Hi, our paint-booth customers still spray panels and plastic parts by hand. They want steadier film thickness and nobody in the fumes. Please design a six-axis painting robot on its own floor stand, carrying a rotary bell atomiser. We expect to sell 300 a year. The controller stands outside the booth and isn't part of this job.

The wrist must get to 2.4 m above the floor at 1.2 m in front of the column, and paint sideways strokes there at 2 m/s. Payload is 15 kg, and our customers' tool sheets allow 45.8, 33.8 and 10.8 N m on the fourth, fifth and sixth axes. I'd like at least 80° of swing to each side, 300° each way on the last three axes, and the bell back within 1 mm. The atomiser weighs 5.5 kg and has a 60 mm spigot, 22 mm long, held by four M5 screws from the side. Eight lines feed it: two of 8 mm, two of 6 mm and four of 4 mm. None of them may drag over wet paint. The booth is Zone 1 for solvent vapour, so it has to pass IEC 60079. There is 200 V three-phase at 5 kVA, and air at 3.5 to 6.5 bar.

Keep the whole thing under 750 kg with stand and atomiser, because that's what the booth fitters can lift, and keep its foot within 900 x 700 mm of floor. It should cost us no more than about €22,000 to make, without atomiser and controller. We machine, grind, weld, bend and paint in house, and we have the usual suppliers for castings, forgings, mouldings, extrusions, gears, printed parts, rubber and electronics.

# The design

**What the booth asks of the arm**

1. **Reach.** I put the shoulder 1,060 mm above the floor: a 460 mm stand plus 600 mm. The high corner is then √(1.2² + 1.34²) = 1.80 m away. Links of 1,000 and 998 mm, with 50 mm more from the wrist's first bend, carry the crossing of the last two axes to 2.05 m, so the elbow is still bent at that corner.

2. **Worst hold.** This is the arm stretched out level. I budget 60 kg for the lower arm, 80 kg for elbow and forearm, 15 kg for the wrist and 15 kg of payload. That gives 9.81 × (60 × 0.5 + 80 × 1.25 + 15 × 2.0 + 15 × 2.25) ≈ 1,900 N m at the shoulder. The elbow sees 9.81 × (80 × 0.25 + 15 × 1.0 + 15 × 1.25) ≈ 530 N m.

**Where the weight goes**

3. **Elbow drive at the elbow.** A push rod from a motor at the shoulder would take 25.5 kg of motor and reducer off the elbow, or 250 N m off the shoulder. But its joints would hang in the overspray, and the rod would limit how far the arm folds. On my guessed masses the shoulder drive just carries the extra load, 1,900 of 1,920 N m, so the rod goes.

4. **Aluminium arm, iron below.** The lower arm, elbow housing and forearm are cast A356. The same lower arm in iron would weigh about 2.7 times as much. The shoulder drive has no torque to spare for that, and most of the slack under 750 kg would be gone. Turret and base sit near axis 1, where weight costs little torque, so they are ductile and grey iron.

5. **A closed box for the lower arm.** At the waist it is 184 x 128 mm with 12 mm walls, a section modulus of about 300,000 mm³. The shoulder's full peak of 4,900 N m would give 16 MPa there, so stiffness rules, not strength.

**Joints that let the cables through**

6. **Hollow cycloidal reducers on axes 1 to 3.** Solid reducers are cheaper, but the harness would loop outside each joint, in the paint. Axes 1 and 2 use the same type of reducer, motor and pinion, which serves the cost aim.
   - Axes 1 and 2: 41 × 100/25 = 164:1. The motor gives 14.3 × 164 × 0.82 = 1,920 N m; the reducer is rated at 1,960 N m. At 3,000 rpm the joint turns at 110°/s, but the motor's 3 kW carries the full 14.3 N m only to about 2,000 rpm, or 73°/s.
   - Axis 3: 41 × 91/25 = 149:1. The motor gives 4.8 × 149 × 0.82 ≈ 585 N m; the reducer is rated at 980 N m.
   - Eight M16 screws on a 190 mm circle hold the shoulder's output. At peak each must pass 4,900/0.095/8 = 6.4 kN by friction.

7. **Stops.** On axes 1 to 3 polyurethane buffers meet cast lugs 2° beyond each end of travel.

**A wrist with the hoses inside**

8. **Two 60° bends round a 50 mm bore.** Hoses outside a solid wrist would wind up within 300° of turning and touch the work. Inside, the eight lines fill 207 of 1,963 mm², about a tenth, so they have room to twist. Two 45° bends would tilt the tool only 90° from the forearm; two of 60° give 120°.

9. **Wrist motors behind the forearm.** Three 600 W motors with 10:1 gearboxes weigh 10 kg. At the wrist they would add about 85 N m at the shoulder and bring wiring there. Instead, three shafts run through the forearm to 20-tooth pinions and 80-tooth ring gears, 40:1 in all. Bevel rings take axes 5 and 6 round the bends.
   - Rated torques are 69, 50 and 30 N m, against the 45.8, 33.8 and 10.8 N m allowed.
   - One crossed-roller bearing carries each axis.

10. **Play.** Each pinion has a sprung loose half that takes up the play at its ring gear, for loads up to about 7 N m there. Picked shims set the bevel meshes. The gearboxes' own play remains, divided by four at the ring gear.

**Keeping sparks from solvent**

11. **One purged space.** Flameproof motors would be heavier at every joint. Here all motors sit in sealed links. A 6 mm tube brings air to the elbow housing; it flows back through arm, turret and base and leaves at a valve in the base box. A relief valve opens at 0.3 bar, since the supply may reach 6.5 bar. Encoders, switches and valve run on intrinsically safe circuits.

**How the pieces are made at 300 a year**

- Large housings and wrist bodies: sand castings, cored for their rooms, with 1.5° of draft where the pattern needs it and machined seats. Dies for such hollow pieces wouldn't pay back at this volume, and billets would waste most of their metal.
- Stand: sawn box tube, 120 mm wide, and laser-cut plate, welded, with the top plate faced afterwards.
- Base box, flat covers and guards: laser-cut sheet and plate, welded or bent where needed. Gaskets: die-cut NBR, 2 mm squeezed to 1.6 mm.
- Pinions and two of the wrist's ring gears: 16MnCr5, hobbed and case-hardened. Wrist hubs, sleeves and drive shafts: 42CrMo4, turned, with ground fits; the third ring gear is cut on the roll hub.
- Hose hood and liner elbows: printed PA12, with no tooling to pay for.
- Bought: motors with brakes and absolute encoders, reducers, gearboxes, couplings, bearings, seals, valves, connectors and atomiser.

**Cables and hoses**

- Eight motor leads and the purge tube form a bundle, 21 mm across in its clips, that passes through the elbow's 31 mm tube. The tubes of axes 1 and 2 have 49 mm bores, because the turret's leads share the first.
- Paint and air lines run from a valve block on the forearm, enter under a hood and pass through the wrist's liner.

**Building and servicing it**

1. Weld and face the stand.
2. Fit motors, then reducers, into the turret; bolt the base to it and set both on the stand.
3. Add the lower arm with its buffers.
4. Build the elbow with the shafts upright, lower the forearm over them, and fit seals, bearings and pinions from its tip. Bolt the unit to the arm.
5. Build and shim the wrist on the bench. Slide it into mesh with its three brakes lifted, and turn axis 4 to reach each of its eleven screws.
6. Fit base box, harness and covers, then valve block, hoses and atomiser.

For service, the covers open on the motors and harness, and pin holes across each joint reset its zero.

**Against the brief**

- Reach: met, 2.05 m against 1.80 m.
- Stroke speed: met on the steady stroke, 1.92 rad/s × 1.2 m = 2.3 m/s; axis 1 is vertical, so it has no weight to hold there.
- Swing: met, ±90°. Wrist turns: the axes allow ±360° each, but whether the eight lines bear the twist of all three together is to be tested.
- Wrist loads: met. The coupled roll train carries the difference between the loads on axes 4 and 5, but one weight causes both. If that weight never puts more than 45.8 N m on axis 4, however axis 5 is turned, its whole moment about the crossing of the two axes is at most 45.8/sin 60° = 52.9 N m. With 60° between the axes, the difference is at most 2 × sin 30° = 1 times that moment, and the train is rated at 69 N m. Only hard acceleration could load both axes fully in opposite senses; the train then needs 45.8 + 33.8 = 79.6 N m for a moment, within its peak of 110 N m. The bend train carries at most 33.8 + 10.8 = 44.6 N m, and is rated at 50 N m.
- 15 kg payload: to be tested. At full stretch the shoulder holds an estimated 1,900 N m with 1,920 N m rated, and the elbow 530 with 585. The masses must be summed from the model before release, and the arm lightened if they come out higher.
- Return within 1 mm: to be tested. I estimate 0.2 to 0.3 mm at the bell from the bevel meshes of each of axes 5 and 6, and the play of the gearboxes and of the reducers on axes 1 to 3 comes on top. The makers' figures for it must first be added up at the bell.
- Atomiser and its eight lines: met from the valve block on: the lines lie between two guards on the forearm's side, then run inside to the atomiser. The booth's own bundle to the block goes along the outside, on tapped pads; its clamps and loops aren't in the model yet, and must be laid out to stay clear of wet paint.
- Mass: met, an estimated 666 kg with stand and atomiser.
- Foot: met, 780 x 570 mm over the anchor toes.
- Supply: 200 V met. 5 kVA to be tested: lifting at full stretch at 2 m/s takes about 1.9 kW at the shoulder joint, before losses, but the motors' ratings add up to 9.3 kW. The draw of a whole stroke with its run-ups must be worked out, and the amplifiers limited to suit.
- Air supply: to be tested. The relief valve guards the links at 6.5 bar, but the purge flow at 3.5 bar must be measured. IEC 60079: to be tested. The atomiser's high-voltage cascade lies outside the purged links, so its maker must show a certificate for Zone 1.
- Cost: not costed; suppliers' prices and our own hours have yet to be summed against the €22,000. Shared drives, sand castings and sheet covers serve it.

Weak spots still open:
- Axes 4 to 6 have no hard stops, so only the controller keeps the lines from winding up. I have to ask you whether yours has safety-rated axis limits.
- The wrist trains are coupled, so the controller must correct for it.
- The forearm's 8 mm right wall may freeze last in its middle; the first castings need X-rays, and the wall a feeder there if they show shrinkage.

design.py (build123d, millimetres) builds the pieces and their assembly, and ends with product, the parts list, where each made piece names the folder of its shop programs. Its other words: bodies: what moves as one, the first standing still; joins: how the copies of a body hold; joints: a tree, each at 0 in the pose drawn; stops: copies that meet at the end of a range; loops: pins that close a linkage; couples: gears, screws, belts and cables; cables: drawn only; order: each copy with the way it comes from, and how far; show: about six seconds of the product at work; stands: false if it is held, hung or bolted down; mounted: what a wall, door or bench holds; yearly: how many are made in a year; spec: the ratings, loads, sizes and flows of such a product; drives: what moves each axis; tools: tool points with their payload. Part 1 of 5:

FILE: design.py
"""Six-axis painting robot with a hollow three-roll wrist, on its stand, carrying a bell atomiser.

Each casting is drawn in the frame of its link: x forward, y to the robot's left, z up.
Round pieces and the wrist are drawn about z.
"""
import math
from functools import cache
from typing import NamedTuple

from build123d import *


# ---------------------------------------------------------------- kinds of feature
EDGE = 0.5  # lead-in of seats and turned edges
PLAY = 0.03  # off the shaft of a slip fit
SEAT_PLAY = 0.02  # the middle of H7 in the seats of the reducers
NIP = 0.2  # under a flange that clamps a bearing's ring, so that it bears on the ring alone
LIP_LEAD = 17  # degrees, on the end of a shaft that enters a lip seal
DRAFT = 1.5  # degrees, on cast walls, pads and lugs
SLOPE = math.tan(math.radians(DRAFT))
TIGHT = 0.01  # on the seat of a bearing or a wrist gear, k5; twice that from 50 mm
GASKET_T, GASKET = 2, 1.6  # as cut, and squeezed
SHEET_T, SHEET_R = 1.5, 1.5  # bent pieces
G18, G14, G34 = (9.728, 0.907), (13.157, 1.337), (26.441, 1.814)  # ISO 228 pipe threads 1/8, 1/4 and 3/4: diameter, pitch
UP = (Align.CENTER, Align.CENTER, Align.MIN)
# Coarse threads and ISO 4762 heads
PITCH = {3: 0.5, 4: 0.7, 5: 0.8, 6: 1, 8: 1.25, 10: 1.5, 12: 1.75, 16: 2}
CLEARANCE = {3: 3.4, 4: 4.5, 5: 5.5, 6: 6.6, 8: 9, 10: 11, 12: 13.5, 16: 17.5}
HEAD = {3: 5.5, 4: 7, 5: 8.5, 6: 10, 8: 13, 10: 16, 12: 18, 16: 24}
SOCKET = {3: 2.5, 4: 3, 5: 4, 6: 5, 8: 6, 10: 8, 12: 10, 16: 14}
WASHER = {6: (6.4, 11, 0.7), 10: (10.5, 20, 2), 16: (17, 30, 3)}  # bore, outside, thickness: DIN 6798 for M6, else ISO 7089
COUNTERSUNK = 2.24  # ISO 10642 head, in diameters
HEXAGON_HEAD = 0.625  # height of an ISO 4017 head, in diameters
# Diamond pins: width of the lands in diameters, degrees of the flats, play of the g6 head, its undercut, and interference of the p6 shank
PIN_LAND, PIN_RELIEF, PIN_HEAD_PLAY, PIN_UNDERCUT, PIN_SHANK_TIGHT = 0.25, 25, 0.01, 1, 0.02


def level(z):
    return Plane.XY.offset(z)


def under(z):
    """Looks down; its y is the link's -y."""
    return Plane((0, 0, z), (1, 0, 0), (0, 0, -1))


def ahead(x):
    """Looks forward; its x and y are the link's y and z."""
    return Plane.YZ.offset(x)


def astern(x):
    """Looks back; its x and y are the link's -y and z."""
    return Plane((x, 0, 0), (0, -1, 0), (-1, 0, 0))


def right(y):
    """Looks to the robot's right; its x and y are the link's x and z."""
    return Plane((0, y, 0), (1, 0, 0), (0, -1, 0))


def left(y):
    """Looks to the robot's left; its x and y are the link's -x and z."""
    return Plane((0, y, 0), (-1, 0, 0), (0, 1, 0))


def moved(plane, x=0, y=0, z=0, turn=0):
    return Plane(plane.location * Pos(x, y, z) * Rot(0, 0, turn))


def flipped(plane):
    return Plane(plane.origin, plane.x_dir, -plane.z_dir)


def radial(plane, radius, height, angle):
    """Looks outward from a round that stands on the plane; its x points down the round."""
    return Plane(plane.location * Rot(0, 0, angle) * Pos(radius, 0, height) * Rot(0, 90, 0))


def polar(radius, angle):
    return radius * math.cos(math.radians(angle)), radius * math.sin(math.radians(angle))


def on_circle(diameter, count, start=0):
    return tuple(polar(diameter / 2, start + 360 * k / count) for k in range(count))


def on_grid(xs, ys):
    return tuple((x, y) for x in xs for y in ys)


class Outline(NamedTuple):
    """A rectangle with round corners: one radius, or four counter-clockwise from (x0, y0). Taper narrows its x1 end.
    Where a mould parts across it, at (x, None) or (None, y), the two sides that the parting crosses have draft from there."""
    x0: float
    x1: float
    y0: float
    y1: float
    radius: float | tuple
    taper: float = 0
    parting: tuple = (None, None)

    def radii(self):
        return self.radius if isinstance(self.radius, tuple) else (self.radius,) * 4

    def corners(self):
        return (self.x0, self.y0), (self.x1, self.y0 + self.taper), (self.x1, self.y1 - self.taper), (self.x0, self.y1)

    def inset(self, by):
        return self._replace(x0=self.x0 + by, x1=self.x1 - by, y0=self.y0 + by, y1=self.y1 - by, radius=tuple(max(r - by, 4) for r in self.radii()))

    def parted(self, x=None, y=None):
        return self._replace(parting=(x, y))

    def face(self, plane=Plane.XY):
        corners, radii, ridges = [list(corner) for corner in self.corners()], self.radii(), {}
        for side, outward in enumerate((-1, 1, 1, -1)):
            pull, across, ends = side % 2, 1 - side % 2, (side, (side + 1) % 4)
            if self.parting[pull] is not None:
                runs = [abs(corners[k][pull] - self.parting[pull]) for k in ends]
                ridges[side] = list(self.parting)
                ridges[side][across] = corners[side][across] + outward * SLOPE * max(run - radii[k] for k, run in zip(ends, runs))
                for k, run in zip(ends, runs):
                    corners[k][across] = ridges[side][across] - outward * SLOPE * run
        face = Face(Wire.make_polygon([tuple(p) for side, corner in enumerate(corners) for p in (corner, ridges.get(side)) if p]))
        for corner, radius in zip(corners, radii):
            face = face.fillet_2d(radius, [face.vertices().sort_by_distance(tuple(corner))[0]])
        return plane.location * face

    def spots(self, count):
        """Screw places at even steps round the outline, the first in the middle of its lower side."""
        rim = self.face().outer_wire()
        first = rim.param_at_point(((self.x0 + self.x1) / 2, self.y0, 0))
        return tuple((round(p.X, 1), round(p.Y, 1)) for p in (rim.position_at((first + k / count) % 1) for k in range(count)))


def pad(outline, plane, height, mode=Mode.ADD):
    extrude(outline.face(plane), height, dir=plane.z_dir, mode=mode)


def cast_pad(outline, top, depth, mode=Mode.ADD):
    """A pad that widens from its top to its root."""
    extrude(outline.inset(-depth * SLOPE).face(top.offset(-depth)), depth, dir=top.z_dir, taper=DRAFT, mode=mode)


def on_parting(outline, parting, *heights):
    """A lug that the mould's parting runs through; it narrows both ways."""
    for plane, face, height in zip((parting, flipped(parting)), (outline, outline._replace(y0=-outline.y1, y1=-outline.y0)), heights):
        extrude(face.face(plane), height, dir=plane.z_dir, taper=DRAFT)


def boss(diameter, plane, height, at=((0, 0),), mode=Mode.ADD, taper=0):
    with BuildSketch(plane) as circles:
        with Locations(*at):
            Circle(diameter / 2)
    extrude(circles.sketch, height, dir=plane.z_dir, taper=taper, mode=mode)


def lofted(rows, plane=Plane.XY, wall=0, mode=Mode.ADD, ruled=False):
    """A smooth body through rows of (height over the plane, outline); with a wall, the room inside it."""
    loft([outline.inset(wall).face(plane.offset(height)) for height, outline in rows], ruled=ruled, mode=mode)


def turned(corners, plane=Plane.XY, mode=Mode.ADD, blend=()):
    """Revolves (diameter, height) corners about the plane's normal; blend lists (corner, radius)."""
    with BuildSketch(Plane(plane.origin, plane.x_dir, -plane.y_dir)) as half:
        Polygon(*[(d / 2, z) for d, z in corners], align=None)
        for k, radius in blend:
            fillet(half.vertices().sort_by_distance((corners[k][0] / 2, corners[k][1]))[0], radius)
    revolve(half.sketch, Axis(plane.origin, plane.z_dir), mode=mode)


def steps(start, *rows):
    """Corners of a stepped round, from a start height through rows of (diameter, to height)."""
    heights = [start, *(z for _, z in rows)]
    return [(d, z) for (d, end), begin in zip(rows, heights) for z in (begin, end)]


def elbow(diameter, before, after, radius, angle, mode=Mode.ADD):
    """A round bend about the crossing of two axes: in along z, out toward +x."""
    across, along = polar(after, 90 - angle)
    with BuildLine() as path:
        FilletPolyline((0, 0, -before), (0, 0, 0), (across, 0, along), radius=radius)
    with BuildSketch(level(-before)) as section:
        Circle(diameter / 2)
    sweep(section.sketch, path.wire(), mode=mode)


def folded(path, plane, length):
    """Bent sheet whose middle follows a path on the plane, and which reaches half its length to each side."""
    with BuildSketch(plane) as section:
        with BuildLine():
            FilletPolyline(*path, radius=SHEET_R + SHEET_T / 2)
        trace(line_width=SHEET_T)
    extrude(section.sketch, length / 2, both=True)


def lip_track(diameter, end):
    """Corners of a shaft's lower end, with the cone that opens a seal's lip."""
    length = round(diameter / 10)
    return [(round(diameter - 2 * length * math.tan(math.radians(LIP_LEAD)), 1), end), (diameter, end + length)]


class Turning(NamedTuple):
    """A lathe piece: (diameter, height) corners outside and inside, rising; grooves in both (root diameter, from, width);
    and a thread (diameter, pitch, from, to)."""
    outside: list
    inside: list
    grooves: tuple = ()
    inner_grooves: tuple = ()
    thread: tuple = ()

    def is_nut(self):
        return bool(self.thread) and self.thread[0] == self.inside[0][0]

    def corners(self):
        """The half section, with a lead-in on each square outer edge."""
        loop, out = [Vector(d / 2, z) for d, z in self.outside + self.inside[::-1]], []
        for before, corner, after in zip(loop[-1:] + loop, loop, loop[1:] + loop[:1]):
            a, b = corner - before, after - corner
            if corner.X and min(a.length, b.length) > 1.8 * EDGE and a.normalized().cross(b.normalized()).Z > 0.999:
                edge = min(EDGE, 0.3 * min(a.length, b.length))
                out += [corner - a.normalized() * edge, corner + b.normalized() * edge]
            else:
                out.append(corner)
        return [(2 * p.X, p.Y) for p in out]

    def build(self):
        turned(self.corners())
        for grooves, out in ((self.grooves, 8), (self.inner_grooves, -8)):
            for root, z, width in grooves:
                turned([(root, z), (root + out, z), (root + out, z + width), (root, z + width)], mode=Mode.SUBTRACT)


class Bore(NamedTuple):
    """Machined seats in line, sunk into a plane: rows of (diameter, depth); those in fits have a lead-in."""
    plane: Plane
    rows: tuple
    fits: tuple = ()

    def cut(self):
        corners, top = [(0, 0)], 0
        for d, depth in self.rows:
            corners += [(d + 2 * EDGE, -top), (d, -top - EDGE)] if d in self.fits else [(d, -top)]
            corners.append((d, -depth))
            top = depth
        turned([*corners, (0, -top)], self.plane, Mode.SUBTRACT)


class Holes(NamedTuple):
    """Holes sunk into a plane: "drilled", "reamed" or "tapped", blind or through, with a counterbore or countersink."""
    plane: Plane
    at: tuple
    d: float
    depth: float
    kind: str = "drilled"
    through: bool = False
    counterbore: tuple = ()
    countersink: float = 0
    fine: float = 0
    run_on: float = 1  # of the drill under a blind reamer; the jig's bottoming reamer needs none

    def pitch(self):
        return self.fine or PITCH[self.d]

    def drill(self):
        """Diameter and depth of the drill."""
        if self.kind == "tapped":
            return round(self.d - self.pitch() + 0.01, 1), self.depth + (0 if self.through else 2.5 * self.pitch())
        if self.kind == "reamed":
            return self.d - 0.2, self.depth + (0 if self.through else self.run_on)
        return self.d, self.depth

    def cut(self):
        mouth = [(self.d, 0)]
        if self.counterbore:
            mouth = [*steps(0, (self.counterbore[0], -self.counterbore[1])), (self.d, -self.counterbore[1])]
        if self.countersink:
            mouth = [(self.countersink, 0), (self.d, (self.d - self.countersink) / 2)]
        core, deep = self.drill()
        floor = steps(-self.depth, (core, -deep)) if deep > self.depth else []
        with BuildPart(mode=Mode.PRIVATE) as hole:
            turned([(0, 0), *mouth, (self.d, -self.depth), *floor, (0, -deep)])
        add([moved(self.plane, *p).location * hole.part for p in self.at], mode=Mode.SUBTRACT)


class Screws(NamedTuple):
    """A set of screws. Their plane is the tapped piece's face and looks toward the heads, which lie grip above it."""
    size: int
    length: int
    grip: float
    at: tuple
    flush: bool = False
    hexagon: bool = False

    def name(self):
        return f"{'Countersunk screw' if self.flush else 'Hexagon bolt' if self.hexagon else 'Screw'} M{self.size}x{self.length}"

    def standard(self):
        return f"{'ISO10642' if self.flush else 'ISO4017' if self.hexagon else 'ISO4762'} M{self.size}x{self.length}"

    def tapped(self, plane, through=0):
        depth = through or math.ceil(self.length - self.grip + 1.5 * PITCH[self.size])
        return Holes(plane, self.at, self.size, depth, "tapped", bool(through))

    def clear(self, face, thickness, sunk=0):
        """The holes of the piece that they hold, from its face under the heads."""
        return Holes(face, self.at, CLEARANCE[self.size], thickness, through=True,
                     counterbore=(HEAD[self.size] + 1, sunk) if sunk else (), countersink=COUNTERSUNK * self.size * self.flush)

    def on_washers(self):
        return self._replace(grip=self.grip + WASHER[self.size][2])

    def places(self, plane):
        return [moved(plane, x, y, self.grip).location for x, y in self.at]


def machine(features):
    for feature in features:
        feature.cut()


def involute_half_width(module, teeth, radius, backlash):
    """Half the angle that a 20 degree tooth fills at a radius, in degrees."""
    base = module * teeth / 2 * math.cos(math.radians(20))
    unrolled = [math.tan(a) - a for a in (math.radians(20), math.acos(min(1, base / radius)))]
    return math.degrees((math.pi / 2 - backlash / module) / teeth + unrolled[0] - unrolled[1])


class Spur(NamedTuple):
    """Involute teeth from z0 to z1; a tooth stands on +x."""
    module: float
    teeth: int
    z0: float
    z1: float
    backlash: float = 0.06

    def tip(self):
        return self.module * (self.teeth + 2)

    def cut(self):
        pitch, middle = self.module * self.teeth / 2, 180 / self.teeth
        root = pitch - 1.25 * self.module
        radii = (max(root, pitch * math.cos(math.radians(20))), pitch, pitch + 1.1 * self.module)
        flank = [polar(r, middle - involute_half_width(self.module, self.teeth, r, self.backlash)) for r in radii]
        foot = [(flank[0][0] * root / radii[0], flank[0][1] * root / radii[0])] if root < radii[0] else []
        with BuildSketch() as gap:
            with BuildLine():
                ThreePointArc(*flank)
                ThreePointArc(*[(x, -y) for x, y in flank])
                Line(flank[2], (flank[2][0], -flank[2][1]))
                Polyline(flank[0], *foot, *[(x, -y) for x, y in (*foot, flank[0])])
            make_face()
        with BuildSketch(level(self.z0)) as gaps:
            with PolarLocations(0, self.teeth, middle):
                add(gap.sketch)
        extrude(gaps.sketch, self.z1 - self.z0, dir=(0, 0, 1), mode=Mode.SUBTRACT)


class Bevel(NamedTuple):
    """Straight stub teeth of one of two equal rings whose axes are tilted; side is the way from the ring to the apex."""
    module: float
    teeth: int
    width: float
    tilt: float
    apex: float = 0
    side: int = 1
    first_gap: float = 0
    backlash: float = 0.015  # off each ring; a shim sets it
    addendum: float = 2.4
    dedendum: float = 3.2

    def cone(self):
        return self.module * self.teeth / 2 / math.cos(math.radians(self.tilt / 2))

    def toe(self):
        return 1 - self.width / self.cone()

    def point(self, share, height, across=0):
        """A point of the first gap: its share of the cone distance, and its height and half width at the heel."""
        (r, z), (dz, dr) = polar(self.cone(), self.tilt / 2), polar(height, self.tilt / 2)
        return Vector((r + dr) * share, across * share, self.apex + self.side * (dz - z) * share)

    def corner(self, share, height):
        p = self.point(share, height)
        return round(2 * p.X, 2), round(p.Z, 2)

    def tips(self):
        """The blank's face cone, from toe to heel."""
        return [self.corner(self.toe(), self.addendum), self.corner(1, self.addendum)]

    def dish(self, bore):
        """Where the blank's front cone meets its bore."""
        d, z = self.tips()[0]
        return bore, round(z - self.side * (d - bore) / 2, 2)

    def flank(self):
        """(height, half width of the gap) at root, pitch line and over the tip."""
        teeth = self.teeth / math.sin(math.radians(self.tilt / 2))
        pitch = self.module * teeth / 2
        spots = [polar(pitch + h, 180 / teeth - involute_half_width(self.module, teeth, pitch + h, self.backlash))
                 for h in (-self.dedendum, 0, self.addendum + 0.4)]
        return [(x - pitch, y) for x, y in spots]

    def cut(self):
        sections = []
        for share in (self.toe() - 0.2, 1.15):
            a, b = ([self.point(share, h, way * w) for h, w in self.flank()] for way in (1, -1))
            sections.append(Wire([Edge.make_three_point_arc(*a), Edge.make_line(a[2], b[2]),
                                  Edge.make_three_point_arc(*b[::-1]), Edge.make_line(b[0], a[0])]))
        gap = Solid.make_loft(sections, ruled=True)
        with PolarLocations(0, self.teeth, self.first_gap):
            add(gap, mode=Mode.SUBTRACT)


class Keyseat(NamedTuple):
    """The seat of a round-ended DIN 6885 key on +x of a shaft: its floor's radius, its middle's height, the key's sizes."""
    floor: float
    z: float
    width: float
    length: float

    def plane(self):
        return Plane((self.floor, 0, self.z), (0, 0, 1), (1, 0, 0))

    def top(self):
        """How far the hub's keyway reaches from the axis."""
        return self.floor + self.width + 0.3

    def cut(self):
        with BuildSketch(self.plane()) as slot:
            SlotOverall(self.length, self.width)
        extrude(slot.sketch, self.width, mode=Mode.SUBTRACT)

    def cut_hub(self, z0, z1):
        with Locations((0, 0, z0)):
            Box(self.top(), self.width, z1 - z0, align=(Align.MIN, Align.CENTER, Align.MIN), mode=Mode.SUBTRACT)


# ---------------------------------------------------------------- axes
STAND_H = 460
SHOULDER_H = 600  # axis 2 over the base's face
ARM_L = 1000  # axis 2 to axis 3
FOREARM_L = 998  # axis 3 to the crossing of axes 4 and 5
FOREARM_DROP = 20  # axis 4 under axis 3
WRIST_TILT = 60  # between axes 4 and 5, and between 5 and 6
BEND_L = 100  # along axis 5, from axis 4 to axis 6
FLANGE_L = 70  # along axis 6, to the tool face
POSE = {"swing": 12, "shoulder": 2.5, "elbow": 13, "roll": -49.5, "bend": -31.5, "twist": 40.5}
LIMITS = {"swing": (-90, 90), "shoulder": (-50, 100), "elbow": (-95, 73),  # elbow: from square, +5 to -163 from stretched
          "roll": (-360, 360), "bend": (-360, 360), "twist": (-360, 360)}

WRIST_AXIS = moved(ahead(FOREARM_L), 0, -FOREARM_DROP)  # in the forearm
BEND_AXIS = Plane(Rot(0, WRIST_TILT, 0))  # in the roll body
TWIST_AXIS = Plane(Rot(0, -WRIST_TILT, 0))  # in the bend body
BASE = Pos(0, 0, STAND_H)
TURRET = BASE * Pos(0, 0, SHOULDER_H) * Rot(0, 0, POSE["swing"])
ARM = TURRET * Rot(0, POSE["shoulder"], 0)
FOREARM = ARM * Pos(0, 0, ARM_L) * Rot(0, POSE["elbow"], 0)
WRIST = FOREARM * WRIST_AXIS.location
ROLL = WRIST * Rot(0, 0, POSE["roll"] - 90)
OBLIQUE = ROLL * BEND_AXIS.location
BEND = OBLIQUE * Rot(0, 0, POSE["bend"])
KNEE = BEND * Pos(0, 0, BEND_L)
NOSE = KNEE * TWIST_AXIS.location
TWIST = NOSE * Rot(0, 0, POSE["twist"])
TOOL = TWIST * Pos(0, 0, FLANGE_L)

# ---------------------------------------------------------------- outer shapes
STAND = Outline(-350, 170, -285, 285, 8)
STAND_TOP_T, SOLE_T = 18, 12
POST, RAIL_H, TUBE_WALL, TUBE_R = 120, 100, 4, 8
LOW_RAIL_Z = 30
TOE_L, TOE_W, GUSSET_H, GUSSET_Y = 130, 380, 130, 180

BASE_BACK, BASE_FRONT, BASE_DECK = -320, 115, 320
BASE_SIDE, BASE_WIDE = 205, 255  # half widths over the walls, and over feet and arch
ARCH_R, ARCH_T, ARCH_BLEND, BASE_WALL, FOOT_T = 150, 18, 7, 20, 25
DRUM_D, DRUM_FOOT_D, DRUM_FROM, DRUM_TO = 350, 357, 188, 329
BASE_WINDOW = Outline(-168, 168, -40, 186, 25)
HAND_HOLE = Outline(-108, 8, 48, 154, 52)
SIDE_COVER = Outline(106, 270, 118, 294, 22)
SIDE_SEAT = BASE_SIDE + 4
BOX_NECK = Outline(-305, -135, 103, 310, 20)
BOX_SEAT = -259
BACK_PLATE = Outline(-130, 130, 110, 280, 20)
BACK_SEAT = BASE_BACK - 4
DECK_PADS, DECK_PAD_H = [Outline(-290, -205, y - 32, y + 32, 8) for y in (-205, 0, 205)], 7
EARTH_PAD = Outline(150, 180, 80, 132, 8)  # on the back

NECK_D, SKIRT_D, SKIRT_Z, SKIRT_T, NECK_TOP = 368, 392, -255, 16, 0
BARREL_D, BARREL_FROM, BARREL_TO = 388, -40, 178
SEAM_SLOPE = 48
SEAM = Plane((0, -82, 49), (1, 0, 0), (0, *polar(1, 90 + SEAM_SLOPE)))  # between turret and shoulder cover
SEAM_RIM = Outline(-196, 196, -188, 188, (140, 140, 176, 176))
BOWL = [(z, outline.parted(x=0)) for z, outline in (
    (-150, Outline(-172, 172, -150, 120, 120)), (-90, Outline(-186, 186, -172, 160, (135, 135, 150, 150))),
    (-35, Outline(-192, 192, -184, 180, (138, 138, 170, 170))), (0, SEAM_RIM))]
DOME = [(8, SEAM_RIM.inset(19)), (26, Outline(-173, 173, -160, 162, (114, 114, 152, 152))),
        (44, Outline(-163, 163, -149, 147, (98, 98, 142, 142))), (54, Outline(-149, 149, -139, 130, (80, 80, 130, 130))),
        (58, Outline(-130, 130, -127, 110, (60, 60, 112, 112)))]
COVER_FLANGE = 8
SPOT_FACE = 1  # depth of the cut seats under the screw heads of the cast covers
FORK_LUGS = [Outline(y - 15, y + 15, -228, -150, 14) for y in (-85, 85)]  # for the transport brackets
SLING_LUGS = [Outline(y - 13, y + 13, -38, 32, 12) for y in (-42, 42)]
FORK_LUG_X, SLING_LUG_X = 208, 204

ARM_IN, ARM_OUT, ARM_SEAT, HUB_SEAT = 184, 312, 318, 345
ARM_PARTING = (ARM_IN + ARM_OUT) / 2
ARM_ROWS = [(z, Outline(-half, half, ARM_IN, ARM_OUT, (34, 34, 20, 20)).parted(y=ARM_PARTING))
            for z, half in ((40, 138), (190, 119), (345, 103), (500, 94), (660, 92), (830, 92), (ARM_L, 92))]
HUB_FLANGE_D, HUB_D, HUB_FROM = 388, 316, 180
HEAD_FLANGE_D, HEAD_D, HEAD_FROM = 268, 204, 160
ARM_COVER = Outline(-88, 88, 276, 812, 84)
ARM_COVER_H = 20
CAP_CHIN, CAP_CHIN_W = 160, 104  # the elbow cover runs down to a flat
ARM_PANEL, ARM_PANEL_Y = Outline(-54, 54, 320, 715, 16), ARM_IN + 3
ARM_PLUG_Z, ARM_PLUG_D = 525, 76
ARM_PADS = [Outline(x - 10, x + 10, z - 18, z + 18, 9) for x in (-72, 72) for z in (272, 828)]
ARM_TAGS, ARM_TAG_Y = [Outline(-18, 18, z - 10, z + 10, 6) for z in (246, 773)], ARM_IN - 5
ARM_BOSSES, ARM_BOSS_Y, ARM_BOSS_H = ((136, 272), (118, 752)), ARM_PARTING, 16  # (reach, height); they take the clamps of the paint lines
ARM_LEDGE, ARM_LEDGE_ENDS = Outline(76, 101, 771, 797, 7), (48, 14)  # on the front, under the head
ARM_KNOBS = ((176, ARM_PARTING, 0), (120, 226, ARM_L))  # (reach, y, height) of the round bosses on hub and head

ELBOW_D, ELBOW_FROM, ELBOW_TO = 276, 56, 156
ELBOW_RIM = Outline(-134, 165, -146, 84, (48, 112, 112, 40))
ELBOW_SEAT, ELBOW_FRONT = -110, 215
ELBOW_FLANGE = Outline(-97, 97, -107 - FOREARM_DROP, 107 - FOREARM_DROP, 28)
ELBOW_EYES = on_grid((135, 180), (-45, 45))
ELBOW_HORN, ELBOW_HORN_H = Outline(140, 178, -30, 30, 10), 29
MOTOR_CASE = [(8, ELBOW_RIM.inset(15)), (24, Outline(-117.5, 147, -129, 67, (32, 70, 70, 25), 18)),
              (40, Outline(-114, 141, -125, 63, (30, 38, 38, 24), 50)), (48, Outline(-107, 131, -118, 56, (22, 14, 14, 18), 66))]
PLATE_T = 15
FOREARM_ROOT, FOREARM_TIP, FOREARM_FLANGE_T, FOREARM_HALF = ELBOW_FRONT + PLATE_T, 881, 16, 86
FOREARM_ROWS = [(x, Outline(-FOREARM_HALF, FOREARM_HALF, -half - FOREARM_DROP, half - FOREARM_DROP, r).parted(x=0))
                for x, half, r in ((FOREARM_ROOT, 102, 54), (550, 94, 52), (FOREARM_TIP, 86, 58))]
FOREARM_PLUGS = ((345, 90), (762, 58), (834, 70))  # (place, diameter) of the round bosses on the right side
FOREARM_KNOB_X, FOREARM_KNOB_H, KNOB_D = 800, 94, 30  # on top, near the tip

WRIST_FLANGE_D, ROLL_D, BEND_D = 170, 146, 125
ROLL_FACE, ROLL_BEND_R = 46, 74  # each face of the roll body from the crossing of its axes
BEND_IN, BEND_OUT, BEND_BEND_R = 38, 40, 64
ADAPTER_L, ADAPTER_D = 36, 86
NECK_OF_GUN_D, GUN_L, GUN_ANGLE, GUN_CHIN = 98, 118, 60, 42
BELL = TOOL * Pos(0, 0, GUN_L) * Rot(0, GUN_ANGLE, 0)
ELECTRODES, ELECTRODE_L, ELECTRODE_SPREAD = 6, 135, 25
RING_D, RING_H, SHROUD_D, BELL_TIP = 126, 44, 86, 218

# Hard stops: a buffer meets a cast lug just beyond each end of the controller's range
OVERRUN, STOP_D, STOP_H, STOP_STUD = 2, 28, 16, (8, 10)
STOP_ANGLES = {axis: (LIMITS[axis][1] + OVERRUN, LIMITS[axis][0] - OVERRUN) for axis in ("swing", "shoulder", "elbow")}
DECK_STOP, DECK_STOP_OVER, DECK_STOP_X, DECK_STOP_Z = Outline(-18, 18, 0, 44, 4), 15, 194, 351  # met by the turret's front fork lugs
DOG_HALF, DOG_H, STOP_LUG_T = 20, 34, 30
# The dogs that carry the lower arm's buffers, and the lugs that meet them
SHOULDER_DOG = Rot(0, 24, 0) * Pos(0, 160, 219)
FOLD_DOG, STRETCH_DOG = (Pos(0, 140, ARM_L) * Rot(0, angle, 0) * Pos(0, 0, reach) for angle, reach in ((180, 199), (114, 161)))
SHOULDER_LUG, FOLD_LUG, STRETCH_LUG, STRETCH_LUG_D = Outline(-14, 14, -45, 14, 6), Outline(-13, 50, -14, 14, 6), Outline(-13, 13, -48, 20, 6), 356


def fore_and_aft(reach, y, z):
    return [moved(ahead(reach), y, z), moved(astern(-reach), -y, z)]


DECK_STOPS = [Rot(0, 0, angle) * moved(side(way * (FORK_LUGS[1].x1 + STOP_H + EDGE)), way * DECK_STOP_X, DECK_STOP_Z).location
              for angle, side, way in zip(STOP_ANGLES["swing"], (right, left), (1, -1))]
DECK_STOP_FACES = [Plane(stop * Rot(-DRAFT, 0, 0)) for stop in DECK_STOPS]
DECK_STOP_TOPS = [Plane(stop * Pos(0, DECK_STOP_OVER, -DECK_STOP_OVER * SLOPE) * Rot(-90, 0, 0)) for stop in DECK_STOPS]
ARM_STOP_FACES = [Plane(dog * side.location) for dog, side in (
    (SHOULDER_DOG, ahead(DOG_HALF)), (SHOULDER_DOG, astern(-DOG_HALF)), (FOLD_DOG, astern(-DOG_HALF)), (STRETCH_DOG, ahead(DOG_HALF)))]
SHOULDER_LUG_FACES = [Plane(Rot(0, angle, 0) * face.offset(STOP_H).location) for angle, face in zip(STOP_ANGLES["shoulder"], ARM_STOP_FACES)]
ELBOW_LUG_FACES = [Plane(Rot(0, -angle, 0) * Pos(0, 0, -ARM_L) * face.offset(STOP_H).location)
                   for angle, face in zip(STOP_ANGLES["elbow"], ARM_STOP_FACES[2:])]

# Home marks: at an axis's zero, two reamed holes stand in line across its seam and take the pins of a setting gauge
MARK_D, MARK_DEEP, MARK_BACK, WRIST_MARK_BACK = 4, 4, 10, 5
MARK_AT = {"swing": 0, "shoulder": 135, "elbow": 60, "wrist": 100}


def home_mark(axis, plane, diameter, height, turn=0):
    return Holes(radial(plane, diameter / 2 + EDGE, height, MARK_AT[axis] + turn), ((0, 0),), MARK_D, MARK_DEEP, "reamed", run_on=0)


@cache
def base_skin():
    """An arch between two walls, with the drum of axis 1 on its shoulder. The mould parts at its feet."""
    with BuildPart() as base:
        with BuildSketch(right(0)) as side:
            Polygon((BASE_BACK, 0), (BASE_FRONT, 0), (BASE_FRONT - 25, BASE_DECK), (BASE_BACK, BASE_DECK), align=None)
            fillet(side.vertices().sort_by_distance((BASE_FRONT, BASE_DECK))[0], ARCH_R)
        extrude(amount=BASE_WIDE, both=True)
        for y in (BASE_WIDE, -BASE_SIDE):
            extrude(under_arch(right(y), BASE_BACK, FOOT_T), BASE_WIDE - BASE_SIDE, mode=Mode.SUBTRACT)
        rims = base.faces().filter_by(Plane.XZ).edges()
        fillet([edge for edge in rims if edge.center().Z > 1 and edge.center().X > BASE_BACK + 1], ARCH_BLEND)
        turned([(0, DRUM_FROM), (DRUM_FOOT_D, DRUM_FROM), (DRUM_D, DRUM_TO), (0, DRUM_TO)], blend=[(1, 25)])
        cast_pad(SIDE_COVER, left(SIDE_SEAT), 10)
        cast_pad(BOX_NECK, right(BOX_SEAT), 5 - BOX_SEAT - BASE_SIDE)
        for outline in (BACK_PLATE, EARTH_PAD):
            cast_pad(outline, astern(BACK_SEAT), 10)
        for outline in DECK_PADS:
            cast_pad(outline, level(BASE_DECK + DECK_PAD_H), DECK_PAD_H)
        for top in DECK_STOP_TOPS:
            cast_pad(DECK_STOP, top, DECK_STOP_Z + DECK_STOP_OVER - BASE_DECK + 5)
    return base.part


def under_arch(plane, back, floor):
    with BuildSketch(plane) as bay:
        Polygon((back, floor), (BASE_FRONT - ARCH_T, floor), (BASE_FRONT - 25 - ARCH_T, BASE_DECK - ARCH_T),
                (back, BASE_DECK - ARCH_T), align=None)
        fillet(bay.vertices().sort_by_distance((BASE_FRONT, BASE_DECK))[0], ARCH_R - ARCH_T)
    return bay.sketch


@cache
def turret_skin():
    """A neck on axis 1, a barrel on axis 2, and a bowl that opens to the slanted seam. The mould parts through both axes."""
    with BuildPart() as turret:
        turned([(0, SKIRT_Z), *steps(SKIRT_Z, (SKIRT_D, SKIRT_Z + SKIRT_T), (NECK_D, NECK_TOP)), (0, NECK_TOP)],
               blend=[(2, 5), (3, 6), (4, 12)])
        turned([(0, BARREL_FROM), (BARREL_D - 30, BARREL_FROM), (BARREL_D - 6, 70), (BARREL_D - 6, BARREL_TO - 32),
                (BARREL_D + 8, BARREL_TO - 24), (BARREL_D + 8, BARREL_TO), (0, BARREL_TO)], left(0), blend=[(2, 150)])
        fillet(turret.edges(Select.NEW), 7)
        lofted(BOWL, SEAM)
        split(bisect_by=SEAM, keep=Keep.BOTTOM)
        for lugs, reach in ((FORK_LUGS, FORK_LUG_X), (SLING_LUGS, SLING_LUG_X)):
            for outline in lugs:
                front = outline._replace(y0=SKIRT_Z - 20) if lugs is FORK_LUGS else outline
                for lug, top in zip((front, outline), fore_and_aft(reach, 0, 0)):
                    cast_pad(lug, top, 60)
        split(bisect_by=level(SKIRT_Z))
        for port in TURRET_PORTS:
            root = Pos(-math.copysign(PORT_BOSS_TAIL, port.origin.X), 0, 0) * port.location  # each boss runs out toward the parting
            loft([port.offset(-EDGE).location * disc(PORT_BOSS_D - 1), root * disc(PORT_BOSS_D + 6)], ruled=True)
            boss(PORT_BOSS_D, port, -2 * PORT_BOSS_H)
        for face in SHOULDER_LUG_FACES:
            pad(SHOULDER_LUG, face, STOP_LUG_T)
        boss(BARREL_D + 20, left(BARREL_TO), 20, mode=Mode.SUBTRACT)
    return turret.part


def crown_foot(piece, axis=Axis.Z):
    """The edges along which a piece stands on its flange."""
    return piece.faces().filter_by(axis).sort_by(axis)[1].inner_wires()[0].edges()


@cache
def shoulder_cover_skin():
    with BuildPart() as cover:
        lofted([(0, SEAM_RIM), (COVER_FLANGE, SEAM_RIM.inset(0.5))])
        lofted(DOME)
        fillet(crown_foot(cover), 2)
    return cover.part


def elbow_cap(plane, inset=0):
    """Round over axis 3, narrowing to a flat below it."""
    radius, chin, half = HEAD_D / 2 - 2 - inset, ARM_L - CAP_CHIN + inset, CAP_CHIN_W / 2 - 0.7 * inset
    lean = math.degrees(math.atan2(chin - ARM_L, half) + math.acos(radius / math.hypot(half, ARM_L - chin)))
    x, y = polar(radius, lean)
    with BuildSketch(plane) as cap:
        with BuildLine():
            ThreePointArc((x, ARM_L + y), (0, ARM_L + radius), (-x, ARM_L + y))
            Polyline((-x, ARM_L + y), (-half, chin), (half, chin), (x, ARM_L + y))
        make_face()
        fillet(cap.vertices().group_by(Axis.Y)[0], max(22 - inset, 8))
    return cap.sketch


def arm_ends():
    """The bell-shaped hub on axis 2 and head on axis 3."""
    turned([(0, HUB_FROM), (HUB_FLANGE_D, HUB_FROM), (HUB_FLANGE_D, HUB_FROM + 26), (HUB_FLANGE_D - 26, HUB_FROM + 30),
            (HUB_D + 4, HUB_FROM + 68), (HUB_D, HUB_SEAT), (0, HUB_SEAT)], left(0), blend=[(2, 6), (3, 8), (4, 40)])
    turned([(0, HEAD_FROM), (HEAD_FLANGE_D, HEAD_FROM), (HEAD_FLANGE_D, HEAD_FROM + 28), (HEAD_D + 4, HEAD_FROM + 72),
            (HEAD_D, ARM_OUT + 1), (0, ARM_OUT + 1)], moved(left(0), 0, ARM_L), blend=[(2, 14), (3, 50)])


def knob(face, depth):
    turned([(0, 0), (KNOB_D, -EDGE), (KNOB_D + depth / 5, -depth), (0, -depth)], face, blend=[(1, 4)])


@cache
def arm_skin():
    with BuildPart() as arm:
        arm_ends()
        lofted(ARM_ROWS)
        fillet(arm.edges(Select.NEW).filter_by_position(Axis.Z, 0, ARM_L / 2), 8)
        cast_pad(ARM_COVER, left(ARM_SEAT), 22)
        extrude(elbow_cap(left(ARM_SEAT - 22), -22 * SLOPE), 22, taper=DRAFT)
        cast_pad(ARM_PANEL, left(ARM_PANEL_Y), 4, Mode.SUBTRACT)
        turned([(0, -4), (ARM_PLUG_D + 1, -4), (ARM_PLUG_D, 2), (0, 2)], moved(right(ARM_IN), 0, ARM_PLUG_Z))
        for outline in ARM_PADS:
            cast_pad(outline, left(ARM_SEAT), 14)
        for outline in ARM_TAGS:
            cast_pad(outline, right(ARM_TAG_Y), 6)
        for reach, z in ARM_BOSSES:
            for face in fore_and_aft(reach, ARM_BOSS_Y, z):
                turned([(0, 0), (24, -EDGE), (28, -ARM_BOSS_H), (34, -ARM_BOSS_H - EDGE), (35, -2 * ARM_BOSS_H), (0, -2 * ARM_BOSS_H)], face, blend=[(1, 3)])
        for reach, y, z in ARM_KNOBS:
            knob(moved(ahead(reach), y, z, turn=90), 22)
        on_parting(ARM_LEDGE, right(ARM_PARTING), *ARM_LEDGE_ENDS)
        section = Outline(-DOG_HALF, DOG_HALF, -DOG_H / 2, DOG_H / 2, 3)
        for dog, root in ((SHOULDER_DOG, ARM_IN + 26), (FOLD_DOG, ARM_IN + 2), (STRETCH_DOG, ARM_IN)):
            pad(section, Plane(dog * left(-DOG_H / 2).location), root - dog.position.Y + DOG_H / 2)
        pad(section._replace(y0=-50), Plane(STRETCH_DOG * left(HEAD_FROM + 4 - STRETCH_DOG.position.Y).location), 28)  # its ear on the head
    return arm.part


@cache
def elbow_skin():
    with BuildPart() as lugs:
        pad(STRETCH_LUG, ELBOW_LUG_FACES[1], STOP_LUG_T)
        boss(STRETCH_LUG_D, left(0), ELBOW_TO, mode=Mode.INTERSECT)  # it passes inside the other dog
        pad(FOLD_LUG, ELBOW_LUG_FACES[0], STOP_LUG_T + 10)
        split(bisect_by=astern(ELBOW_FRONT - 2))
    with BuildPart() as housing:
        turned([(0, ELBOW_FROM), *steps(ELBOW_FROM, (ELBOW_D + 8, ELBOW_TO - 40)), (ELBOW_D, ELBOW_TO), (0, ELBOW_TO)],
               left(0), blend=[(1, 30), (2, 60)])
        lofted([(-ELBOW_FROM - 38, ELBOW_RIM.inset(10)), (-ELBOW_FROM - 28, ELBOW_RIM), (-ELBOW_SEAT, ELBOW_RIM)], right(0), ruled=True)
        low, high = ELBOW_RIM.y0 + ELBOW_RIM.radius[0], ELBOW_RIM.y1 - ELBOW_RIM.radius[3]
        with BuildSketch(right(ELBOW_SEAT)):  # the back wall's draft, from the parting through axis 3
            Polygon((ELBOW_RIM.x0, low), (ELBOW_RIM.x0, high), (ELBOW_RIM.x0 + low * SLOPE, 0), align=None)
        extrude(amount=ELBOW_SEAT - ELBOW_FROM - 28)
        lofted([(10, ELBOW_FLANGE.inset(12)), (130, ELBOW_FLANGE), (ELBOW_FRONT, ELBOW_FLANGE)], ahead(0), ruled=True)
        boss(27, level(ELBOW_FLANGE.y1 - 5), 22, ELBOW_EYES, taper=DRAFT)
        cast_pad(ELBOW_HORN, under(ELBOW_FLANGE.y0 - ELBOW_HORN_H), ELBOW_HORN_H + 5)
        add(lugs.part)
    return housing.part


@cache
def motor_case_skin():
    with BuildPart() as case:
        lofted([(0, ELBOW_RIM), (COVER_FLANGE, ELBOW_RIM.inset(0.5))])
        lofted(MOTOR_CASE)
        fillet(crown_foot(case), 2)
    return case.part


@cache
def forearm_skin():
    with BuildPart() as forearm:
        lofted(FOREARM_ROWS, ahead(0))
        pad(ELBOW_FLANGE, ahead(FOREARM_ROOT), FOREARM_FLANGE_T)
        fillet(crown_foot(forearm, Axis.X), 2)
        for x, d in FOREARM_PLUGS:
            turned([(0, -6), (d + 1, -6), (d, 4), (0, 4)], moved(right(-FOREARM_HALF), x, -FOREARM_DROP))
        knob(moved(level(FOREARM_KNOB_H - FOREARM_DROP), FOREARM_KNOB_X), 10)
        boss(19, GUARD_FACE.offset(-22), 22, GUARD_SCREWS.at + BRIDGE_SCREWS.at, taper=DRAFT)
        cast_pad(VALVE_BLOCK, VALVE_FACE, 18)
    return forearm.part


# ---------------------------------------------------------------- drives
class Motor(NamedTuple):
    """A flange servomotor: its face is z = 0, its shaft points to +z and its plugs to +x."""
    name: str
    square: float
    flange: float
    pilot: float
    lengths: tuple  # stator, brake, encoder
    encoder: float
    plug: float
    shaft: float
    seat: tuple  # from and to, for the pinion
    key: Keyseat
    screws: Screws
    grams: tuple  # stator, rotor, brake, encoder

    def pad(self):
        """Its cast seat, with a wall outside the tapped holes."""
        return round(2 * math.hypot(*self.screws.at[0])) + self.screws.size + 2 * MOTOR_PAD_WALL

    def sockets(self):
        """The middles of the power and brake plug, and of the encoder plug."""
        return (((self.square + self.plug) / 2, 0, self.plug - self.lengths[0]),
                ((self.square + self.plug) / 2, 0, self.lengths[2] / 2 - sum(self.lengths)))


BIG_MOTOR = Motor("AC servo motor 200 V 3 kW 14.3 N m 3000 rpm with oil seal, 24 V brake and absolute encoder", 130, 13, 110, (115, 40, 35),
                  80, 22, 22, (25, 45), Keyseat(7.5, 35, 6, 16), Screws(8, 25, 13, on_circle(145, 4, 45)), (6800, 3000, 1700, 400))
ELBOW_MOTOR = Motor("AC servo motor 200 V 1.5 kW 4.8 N m 3000 rpm with oil seal, 24 V brake and absolute encoder", 100, 10, 95, (110, 40, 35),
                    70, 18, 16, (22, 38), Keyseat(5, 30, 5, 12), Screws(6, 20, 10, on_circle(115, 4, 45)), (3400, 1400, 900, 300))
WRIST_MOTOR = Motor("AC servo motor 200 V 600 W 1.9 N m 3000 rpm with 24 V brake and absolute encoder", 60, 7, 50, (88, 35, 25),
                    56, 12, 14, (3, 25), Keyseat(4, 15, 5, 16), Screws(4, 16, 7, on_circle(70, 4, 45)), (1150, 450, 450, 150))
MOTOR_PILOT_H = 5
MOTOR_PAD_WALL, ELBOW_PAD_H = 3, 4


class Reducer(NamedTuple):
    """A hollow cycloidal reducer: its case bears on z = 0, its output is toward +z, and its motor stands on +x."""
    name: str
    flange: tuple  # diameter, thickness
    pilot: float
    back: float
    front: float
    carrier: float
    face: float
    tube: tuple  # bore, outside, flange
    seal: tuple  # shaft, outside, width
    gear: Spur
    wall: tuple  # the housing's wall between gear room and motor
    case_bolts: Screws
    output_bolts: Screws
    motor: Motor
    end_screw: Screws
    grams: tuple  # case, carrier, centre gear

    def pinion(self):
        return Spur(self.gear.module, INPUT_TEETH, *self.motor.seat)

    def offset(self):
        return self.gear.module * (self.gear.teeth + INPUT_TEETH) / 2

    def tube_screws(self):
        return Screws(4, 10, 2.5, on_circle(self.tube[2] - 16, 3))

    def dowel(self):
        """Clocks the output, between two of its bolts."""
        return round(math.hypot(*self.output_bolts.at[0])), 0

    def carrier_holes(self):
        return [self.output_bolts.tapped(level(self.face)), self.tube_screws().tapped(level(self.face - TUBE_FLANGE_T))]


INPUT_TEETH, CYCLOID_RATIO, CASE_PILOT_H, TUBE_FLANGE_T, SEAL_SEAT = 25, 41, 18, 7, 10
MAIN_DOWEL = (8, 20)
CORD, CORD_GROOVE_W, CORD_GROOVE_DEEP = 1.5, 2, 1.15  # O-rings of the cable tubes and the liner


def cord_groove(diameter, z):
    return diameter - 2 * CORD_GROOVE_DEEP, z - CORD_GROOVE_W / 2, CORD_GROOVE_W


def main_dowel_holes(face, *at, spare=0):
    return Holes(face, at, MAIN_DOWEL[0], MAIN_DOWEL[1] / 2 + spare, "reamed")


BIG = Reducer("hollow cycloidal reducer size 200C 41:1 1960 N m", (347, 22), 284, -45, 50, 250, 58, (49, 55, 104), (55, 70, 8),
              Spur(1.5, 100, -77, -59), (-83, -103), Screws(12, 45, 22, on_circle(320, 16, 11.25)),
              Screws(16, 50, 22, on_circle(190, 8, 22.5)), BIG_MOTOR, Screws(6, 16, 2.1, ((0, 0),)), (19000, 28000, 2800))
SMALL = Reducer("hollow cycloidal reducer size 100C 41:1 980 N m", (250, 14), 199, -32, 36, 176, 43, (31, 35, 82), (35, 45, 7),
                Spur(1.25, 91, -58, -44), (-63, -81), Screws(8, 30, 14, on_circle(232, 16, 11.25)),
                Screws(10, 35, 16, on_circle(116, 8, 22.5)), ELBOW_MOTOR, Screws(6, 16, 2.1, ((0, 0),)), (7000, 11500, 1000))
END_WASHER = (6.4, 25, 1.6)


class Drive(NamedTuple):
    """A reducer's place in the link that carries its motor, and in the link that it turns."""
    reducer: Reducer
    seat: Plane
    output: Plane
    sunk: float  # the case's flange in the housing
    lip: float  # where the turned link begins
    motor_turn: float

    def motor_face(self):
        return moved(self.seat, self.reducer.offset(), 0, self.reducer.wall[1], self.motor_turn)

    def shaft(self):
        return moved(self.seat, self.reducer.offset(), 0, self.reducer.wall[1])

    def gear_room(self):
        """What the housing has as cast: the motor's pad and the room for the spur stage."""
        r = self.reducer
        boss(r.motor.pad(), self.motor_face(), 8)
        room = steps(0, (r.pilot - 8, -CASE_PILOT_H - 1), (r.pilot + 2, r.gear.z1), (r.pilot - 34, r.wall[0]))
        turned([(0, 0), *room, (0, r.wall[0])], self.seat, Mode.SUBTRACT, [(4, 3), (6, 3)])
        boss(r.pinion().tip() + 28, self.seat.offset(r.wall[0]), r.back - r.wall[0], [(r.offset(), 0)], Mode.SUBTRACT)

    def reducer_cuts(self):
        r = self.reducer
        flange = [(r.flange[0] + 3, self.sunk)] if self.sunk else []
        return [Bore(self.seat.offset(self.sunk), (*flange, (r.pilot + SEAT_PLAY, self.sunk + CASE_PILOT_H + 2)), (r.pilot + SEAT_PLAY,)),
                Bore(self.seat.offset(r.wall[0]), ((r.seal[1], SEAL_SEAT), (r.tube[1] + 2, r.wall[0] - r.wall[1])), (r.seal[1],)),
                r.case_bolts.tapped(self.seat)]

    def motor_seat(self):
        r, face = self.reducer, flipped(self.motor_face())
        return Bore(face, ((r.motor.pilot, MOTOR_PILOT_H + 2), (r.pinion().tip() + 24, r.wall[0] - r.wall[1])), (r.motor.pilot,))

    def motor_holes(self):
        """Blind, since the grease stands behind them."""
        return self.reducer.motor.screws.tapped(flipped(self.motor_face()))

    def output_cuts(self):
        r, web = self.reducer, self.reducer.output_bolts.grip
        heads = r.flange[1] + r.case_bolts.size + 2 - self.lip
        rows = ((r.pilot + 6, r.front + 2 - self.lip), (r.carrier + SEAT_PLAY, r.face - self.lip), (r.tube[1], r.face + web - self.lip))
        return [Bore(flipped(self.output.offset(self.lip)), (*[(r.flange[0] + 7, heads)] * (heads > 0), *rows), (r.carrier + SEAT_PLAY,)),
                r.output_bolts.clear(flipped(self.output.offset(r.face)), web),
                main_dowel_holes(flipped(self.output.offset(r.face)), r.dowel(), spare=EDGE)]

    def grease_port(self, radius, angle):
        """Looks out from the gear room, at an angle from the motor."""
        z = (self.reducer.back + self.reducer.gear.z1) / 2
        return radial(self.seat, radius, z, angle)


SWING_SEAT, SHOULDER_SEAT = SKIRT_Z + 20, BARREL_TO - 18
SWING_MOTOR_AT, SHOULDER_MOTOR_AT, ELBOW_MOTOR_AT = 132, 168, -44  # round their axes
SWING = Drive(BIG, moved(under(SWING_SEAT), turn=SWING_MOTOR_AT), under(SHOULDER_H + SWING_SEAT),
              SWING_SEAT - SKIRT_Z, SHOULDER_H + SWING_SEAT - DRUM_TO, 90)
SHOULDER = Drive(BIG, moved(left(SHOULDER_SEAT), turn=SHOULDER_MOTOR_AT), left(SHOULDER_SEAT),
                 BARREL_TO - SHOULDER_SEAT, HUB_FROM - SHOULDER_SEAT, 270 - SHOULDER_MOTOR_AT)
ELBOW = Drive(SMALL, moved(left(ELBOW_TO), turn=ELBOW_MOTOR_AT), moved(left(ELBOW_TO), 0, ARM_L), 0, HEAD_FROM - ELBOW_TO, 90)
PORT_BOSS_D, PORT_BOSS_H, PORT_BOSS_TAIL = 40, 5, 26
TURRET_PORTS = [SWING.grease_port(NECK_D / 2 + PORT_BOSS_H, -75), SHOULDER.grease_port(BARREL_D / 2, -50),
                SWING.grease_port(NECK_D / 2 + PORT_BOSS_H, 48), SHOULDER.grease_port(BARREL_D / 2, -140)]
ELBOW_PORTS = [ELBOW.grease_port(ELBOW_D / 2 + 4, angle) for angle in (130, 40)]
TIP_PORT = moved(left(FOREARM_HALF), 30 - FOREARM_TIP, -FOREARM_DROP)
BEVEL_PORT = moved(right(-ROLL_D / 2), *polar(ROLL_BEND_R / math.cos(math.radians(WRIST_TILT / 2)) - ROLL_BEND_R, -WRIST_TILT / 2))
PORT_D, PORT_L, PORT_THREAD = 6, 58, 10

# Wrist gearmotors, shafts and spur stage; heights run along axis 4 from its crossing with axis 5
GEARBOX_L, GEARBOX_RATIO, GEARBOX_SHAFT_L, GEARBOX_KEY = 55, 10, 42, Keyseat(4, 31, 5, 16)
COUPLING_D, COUPLING_FROM, COUPLING_L, COUPLING_HUB_L = 55, 20, 68, 22
PLATE_BACK, WRIST_FACE = ELBOW_FRONT - FOREARM_L, FOREARM_TIP - FOREARM_L
# Scissors pinions: a keyed half carries the torque, and a spring turns a narrow loose half against the other flanks
LOOSE_HALF = Spur(1.25, 20, 0, 4, backlash=0.03)
WRIST_PINION, TWIST_PINION = LOOSE_HALF._replace(z1=18), LOOSE_HALF._replace(z1=10)
RING_GEAR, TWIST_RING_GEAR = (pinion._replace(teeth=80, z1=pinion.z1 + LOOSE_HALF.z1) for pinion in (WRIST_PINION, TWIST_PINION))
LEAF, LEAVES, LEAF_SPREAD = (12.4, 20, 0.8), 3, 0.5  # C-springs: bore, outside, thickness; spread so far, they hold 7 N m at the ring gear
LONG_PIN, SHORT_PIN, PIN_SUNK, PIN_PLAY = (2.5, 12), (2.5, 6), 5.6, 0.5
LONG_PIN_AT, SHORT_PIN_AT = polar(8.5, 162), polar(8.5, 198)  # in the keyed and the loose half, each under a tooth
SHAFT_CIRCLE = RING_GEAR.module * (RING_GEAR.teeth + WRIST_PINION.teeth)
SHAFT_AT = {"roll": 135, "bend": 225, "twist": 315}
PLUGS_AT = {"roll": 0, "bend": 90, "twist": 90}
GEAR_Z = {"roll": -151, "bend": -175, "twist": -191}
SHAFTS = tuple(polar(SHAFT_CIRCLE / 2, angle) for angle in SHAFT_AT.values())
SHAFT_D, SHAFT_END_D, SHAFT_END_L, PINION_BORE, PINION_HUB_D, SHAFT_BEARING_Z = 18, 16, 26, 12, 21, -209
SHAFT_FROM = PLATE_BACK + COUPLING_FROM + COUPLING_L - SHAFT_END_L
COUPLING_KEY = Keyseat(5, SHAFT_FROM + SHAFT_END_L / 2, 5, 22)
SHAFT_KEY, TWIST_SHAFT_KEY = Keyseat(3.5, 0, 4, 32), Keyseat(3.5, 0, 4, 16)

PINIONS = {"roll": (WRIST_PINION, SHAFT_KEY), "bend": (WRIST_PINION, SHAFT_KEY), "twist": (TWIST_PINION, TWIST_SHAFT_KEY)}
SHAFT_SEAL, SLEEVE_SEAL, SLEEVE_SEAL_Z = (15, 26, 7), (58, 72, 8), -213  # DIN 3760; they close the back of the gear room
# Each pinion lies between a ball bearing in the forearm and a flanged bush in the spigot ring
BUSH_BORE = 10  # shaft diameter
BUSH_OD = 12  # housing bore
BUSH_L = 7  # length in all, flange included
BUSH_FLANGE = 18  # flange diameter
BUSH_WALL = 1.0  # wall and flange thickness
BUSH_CH = 0.6  # length of the 20 degree lead-in outside
SPIGOT_D, SPIGOT_DEEP, SHAFT_END_PLAY = 144, 6, 0.3
SPIGOT_BACK = WRIST_FACE - SPIGOT_DEEP
SPIGOT_DOWELS = tuple(polar(SHAFT_CIRCLE / 2, angle) for angle in (20, 70))


class Bearing(NamedTuple):
    name: str
    bore: float
    outside: float
    width: float

    def journal(self):
        return self.bore + TIGHT * (2 if self.bore >= 50 else 1)


ROLL_BEARING = Bearing("crossed roller bearing 110 x 135 x 12", 110, 135, 12)
BEND_BEARING = Bearing("crossed roller bearing 100 x 116 x 8", 100, 116, 8)
TWIST_BEARING = Bearing("crossed roller bearing 80 x 96 x 8", 80, 96, 8)
SLEEVE_BEARING = Bearing("angular thin section bearing 90 x 106 x 8", 90, 106, 8)
TAIL_BEARING = Bearing("angular thin section bearing 70 x 86 x 8", 70, 86, 8)
CORE_BEARING = Bearing("angular thin section bearing 60 x 76 x 8", 60, 76, 8)
IDLER_BEARING = Bearing("angular thin section bearing 76.2 x 88.9 x 6.35", 76.2, 88.9, 6.35)
SHAFT_BEARING = Bearing("ball bearing 6002 15 x 32 x 9", 15, 32, 9)
RETAINER_PILOT_H, SHIM_T = 1.5, 0.5  # each shim is picked in steps of 0.02 about this size
ROLL_BEARING_Z, SLEEVE_BEARING_Z, TAIL_BEARING_Z, CORE_BEARING_Z, IDLER_BEARING_Z = -98, -58, -143, (GEAR_Z["bend"], -40), (57, 65.5)
BEND_SHOULDER, TWIST_SHOULDER = ROLL_FACE - RETAINER_PILOT_H, BEND_OUT - RETAINER_PILOT_H
BEND_BEARING_Z, TWIST_BEARING_Z = BEND_SHOULDER - BEND_BEARING.width, TWIST_SHOULDER - TWIST_BEARING.width


class Clip(NamedTuple):
    """An external retaining ring, DIN 471."""
    shaft: float
    root: float
    outside: float
    width: float


class RingNut(NamedTuple):
    """A fine-threaded nut whose land bears on a face at z from below; a pin spanner turns it."""
    d: float
    pitch: float
    outside: float
    land: float
    thickness: float
    z: float
    pin: float

    def start(self):
        return self.z - self.thickness

    def relief(self):
        """The groove in which the shaft's thread ends."""
        return self.d - 1.5 * self.pitch, self.z - 2 * self.pitch + EDGE, 2 * self.pitch

    def shaft_thread(self):
        return self.d, self.pitch, self.start(), self.relief()[1]

    def turning(self):
        return Turning(steps(self.start(), (self.outside, self.z - EDGE), (self.land, self.z)), steps(self.start(), (self.d, self.z)),
                       thread=(self.d, self.pitch, self.start(), self.z))

    def holes(self):
        return Holes(under(self.start()), on_circle((self.d + self.outside) / 2, 4, 45), self.pin, 3)


PINION_CLIP = Clip(PINION_BORE, 11.5, 16, 1)
ROLL_NUT, BEND_NUT = RingNut(110, 1.5, 124, 120, 10, ROLL_BEARING_Z, 4), RingNut(100, 1, 109, 106, 5.5, BEND_BEARING_Z, 2.5)
SLEEVE_NUT = RingNut(60, 1.5, 74, 70, 8, GEAR_Z["twist"] - 5, 4)  # preloads the four bearings of both sleeves, through their gears
# X-rings at the wrist's seams stand in the outer part and run on hard, ground steel, with the 8% squeeze of a rotary gland
X_RING, X_GLAND, X_GROOVE_W, SEAL_GAP = 2.62, 2.4, 3, 0.3
ROLL_SEAL, BEND_SEAL, TWIST_SEAL = (116, -63), (104, 49.5), (85, 43.5)  # (diameter, height) of the sealed rounds
WRIST_BORE, LINER_BORE, LINER_COLLAR_D, LINER_END, TWIST_SLEEVE_END = 52, 50, 54, -218, -216
LINER_SEAT, LINER_PLAY, LINER_LEG, LINER_BEND_R, LINER_RING_Z = 55, 0.3, 28, 32, 24.5  # the liner's elbows, in the bores of the bevel rings
HUB_FLANGE_T, RETAINER_T, SEAM_GAP, SPIGOT_H, BEND_SPIGOT = 10, 7, 0.5, 4, (100, 3)
BEND_FACE = BEND_L - BEND_IN  # the bend body's face, along axis 5
TOOL_D, TOOL_CIRCLE, TOOL_NECK_TO, TWIST_SPIGOT = 116, 104, 48, (58, 43)
BEND_BEVEL, TWIST_BEVEL = Bevel(3, 32, 8, WRIST_TILT), Bevel(3, 24, 7, WRIST_TILT)
HUB_BEVEL = BEND_BEVEL._replace(side=-1, first_gap=180 / BEND_BEVEL.teeth)
MATE_BEVEL = TWIST_BEVEL._replace(side=-1, first_gap=180 / TWIST_BEVEL.teeth)
IDLER_BEVEL = TWIST_BEVEL._replace(apex=BEND_L)
BEND_KEY = Keyseat(TAIL_BEARING.bore / 2 - 2.2, TAIL_BEARING_Z - 12, 4, 18)
TWIST_KEY = BEND_KEY._replace(floor=CORE_BEARING.bore / 2 - 2.2, z=CORE_BEARING_Z[0] - 10)

# ---------------------------------------------------------------- fittings and screws
WALL, ARM_WALL, ELBOW_WALL, COVER_WALL, RIM_T, RIM_W = 10, 12, 8, 5, 18, 22
CHAMBER = Outline(BASE_BACK + BASE_WALL, -130, BASE_WALL - BASE_SIDE, BASE_SIDE - BASE_WALL, 10)  # purged room in the base
CHAMBER_FLOOR, CHAMBER_WALL, HARNESS_Z, HARNESS_HOLE_D, HARNESS_BEND_R, BOX_HOLE_D = 95, 18, 201, 64, 75, 80
BOX_SEAT_T = 40  # the neck of the base box is cored out behind its seat
BOX_X, BOX_Z, BOX_W, BOX_H = -220, 223, 204, 278
BOX_PLATE_T, BOX_WALL_T, BOX_WALL_H, BOX_FRAME_T, BOX_FRAME_W = 10, 4, 78, 12, 18
BOX_FACE = moved(right(BOX_SEAT), BOX_X, BOX_Z)
BOX_PLATE = Outline(-BOX_W / 2, BOX_W / 2, -BOX_H / 2, BOX_H / 2, 4)
BOX_HOLE = (0, HARNESS_Z - BOX_Z)
BOX_WALLS, BOX_MOUTH = BOX_PLATE.inset(3), BOX_PLATE_T + BOX_WALL_H + BOX_FRAME_T
GAUGES, GAUGE_THREAD = ((15, 50), (52, 50)), 22
TERMINAL_W, TERMINAL_H, TERMINAL_L, TERMINAL_FOOT, TERMINAL_WINDOW, TERMINAL_BLOCK = 96, 36, 96, 24, 66, (84, 24)
BOARD = Outline(-50, 50, -25, 25, 3)
BOARD_T, BOARD_Y, STANDOFF_H, BATTERY_Y, VALVE_Y, UNIT_H = 1.6, 94, 8, 52, -108, 22
OUTLETS, OUTLET_D = on_grid((-14, 14), (-16.5,)), 6  # under the master valve, and clear of the base
BATTERY_PLUG, ENCODER_PLUG, PLUG_PITCH = (-20, -17), (-6, 14), 2.5
COVER_T, BACK_PLATE_T, HUB_COVER_T = 3, 10, 6
BOX_DEEP = BOX_MOUTH + GASKET + COVER_T
POWER_AT, SIGNAL_AT, PURGE_AT, PILOT_AT, RELIEF_AT = (0, HARNESS_Z), (78, 226), (-80, 204), (-80, 238), (-80, 160)
CONNECTOR_THREAD, POWER_SHELL_D, POWER_FLANGE, POWER_BACK, FITTING_L = (32, 1.5), 60, Outline(-35, 35, -35, 35, 6), 22, 14
CONDUIT_FLANGE_D, CONDUIT_FLANGE_T, CONDUIT_WALL, CONDUIT_PAST, CONDUIT_SQUEEZE = 106, 6, 4, 6, 0.5
EARTH_LEDGE, EARTH_LEDGE_X = Outline(34, 100, 140, 160, 6), -296  # in the chamber, behind the connector plate
FOOT_DOWELS = ((-18, 230), (-200, -230))
ARM_HAND_HOLE_D, ARM_HAND_HOLE_X = 64, 7  # behind the long cover, where the arm stays a closed box
LUG_HOLE = 6.4  # hole in the palm
LUG_B = 10  # palm width
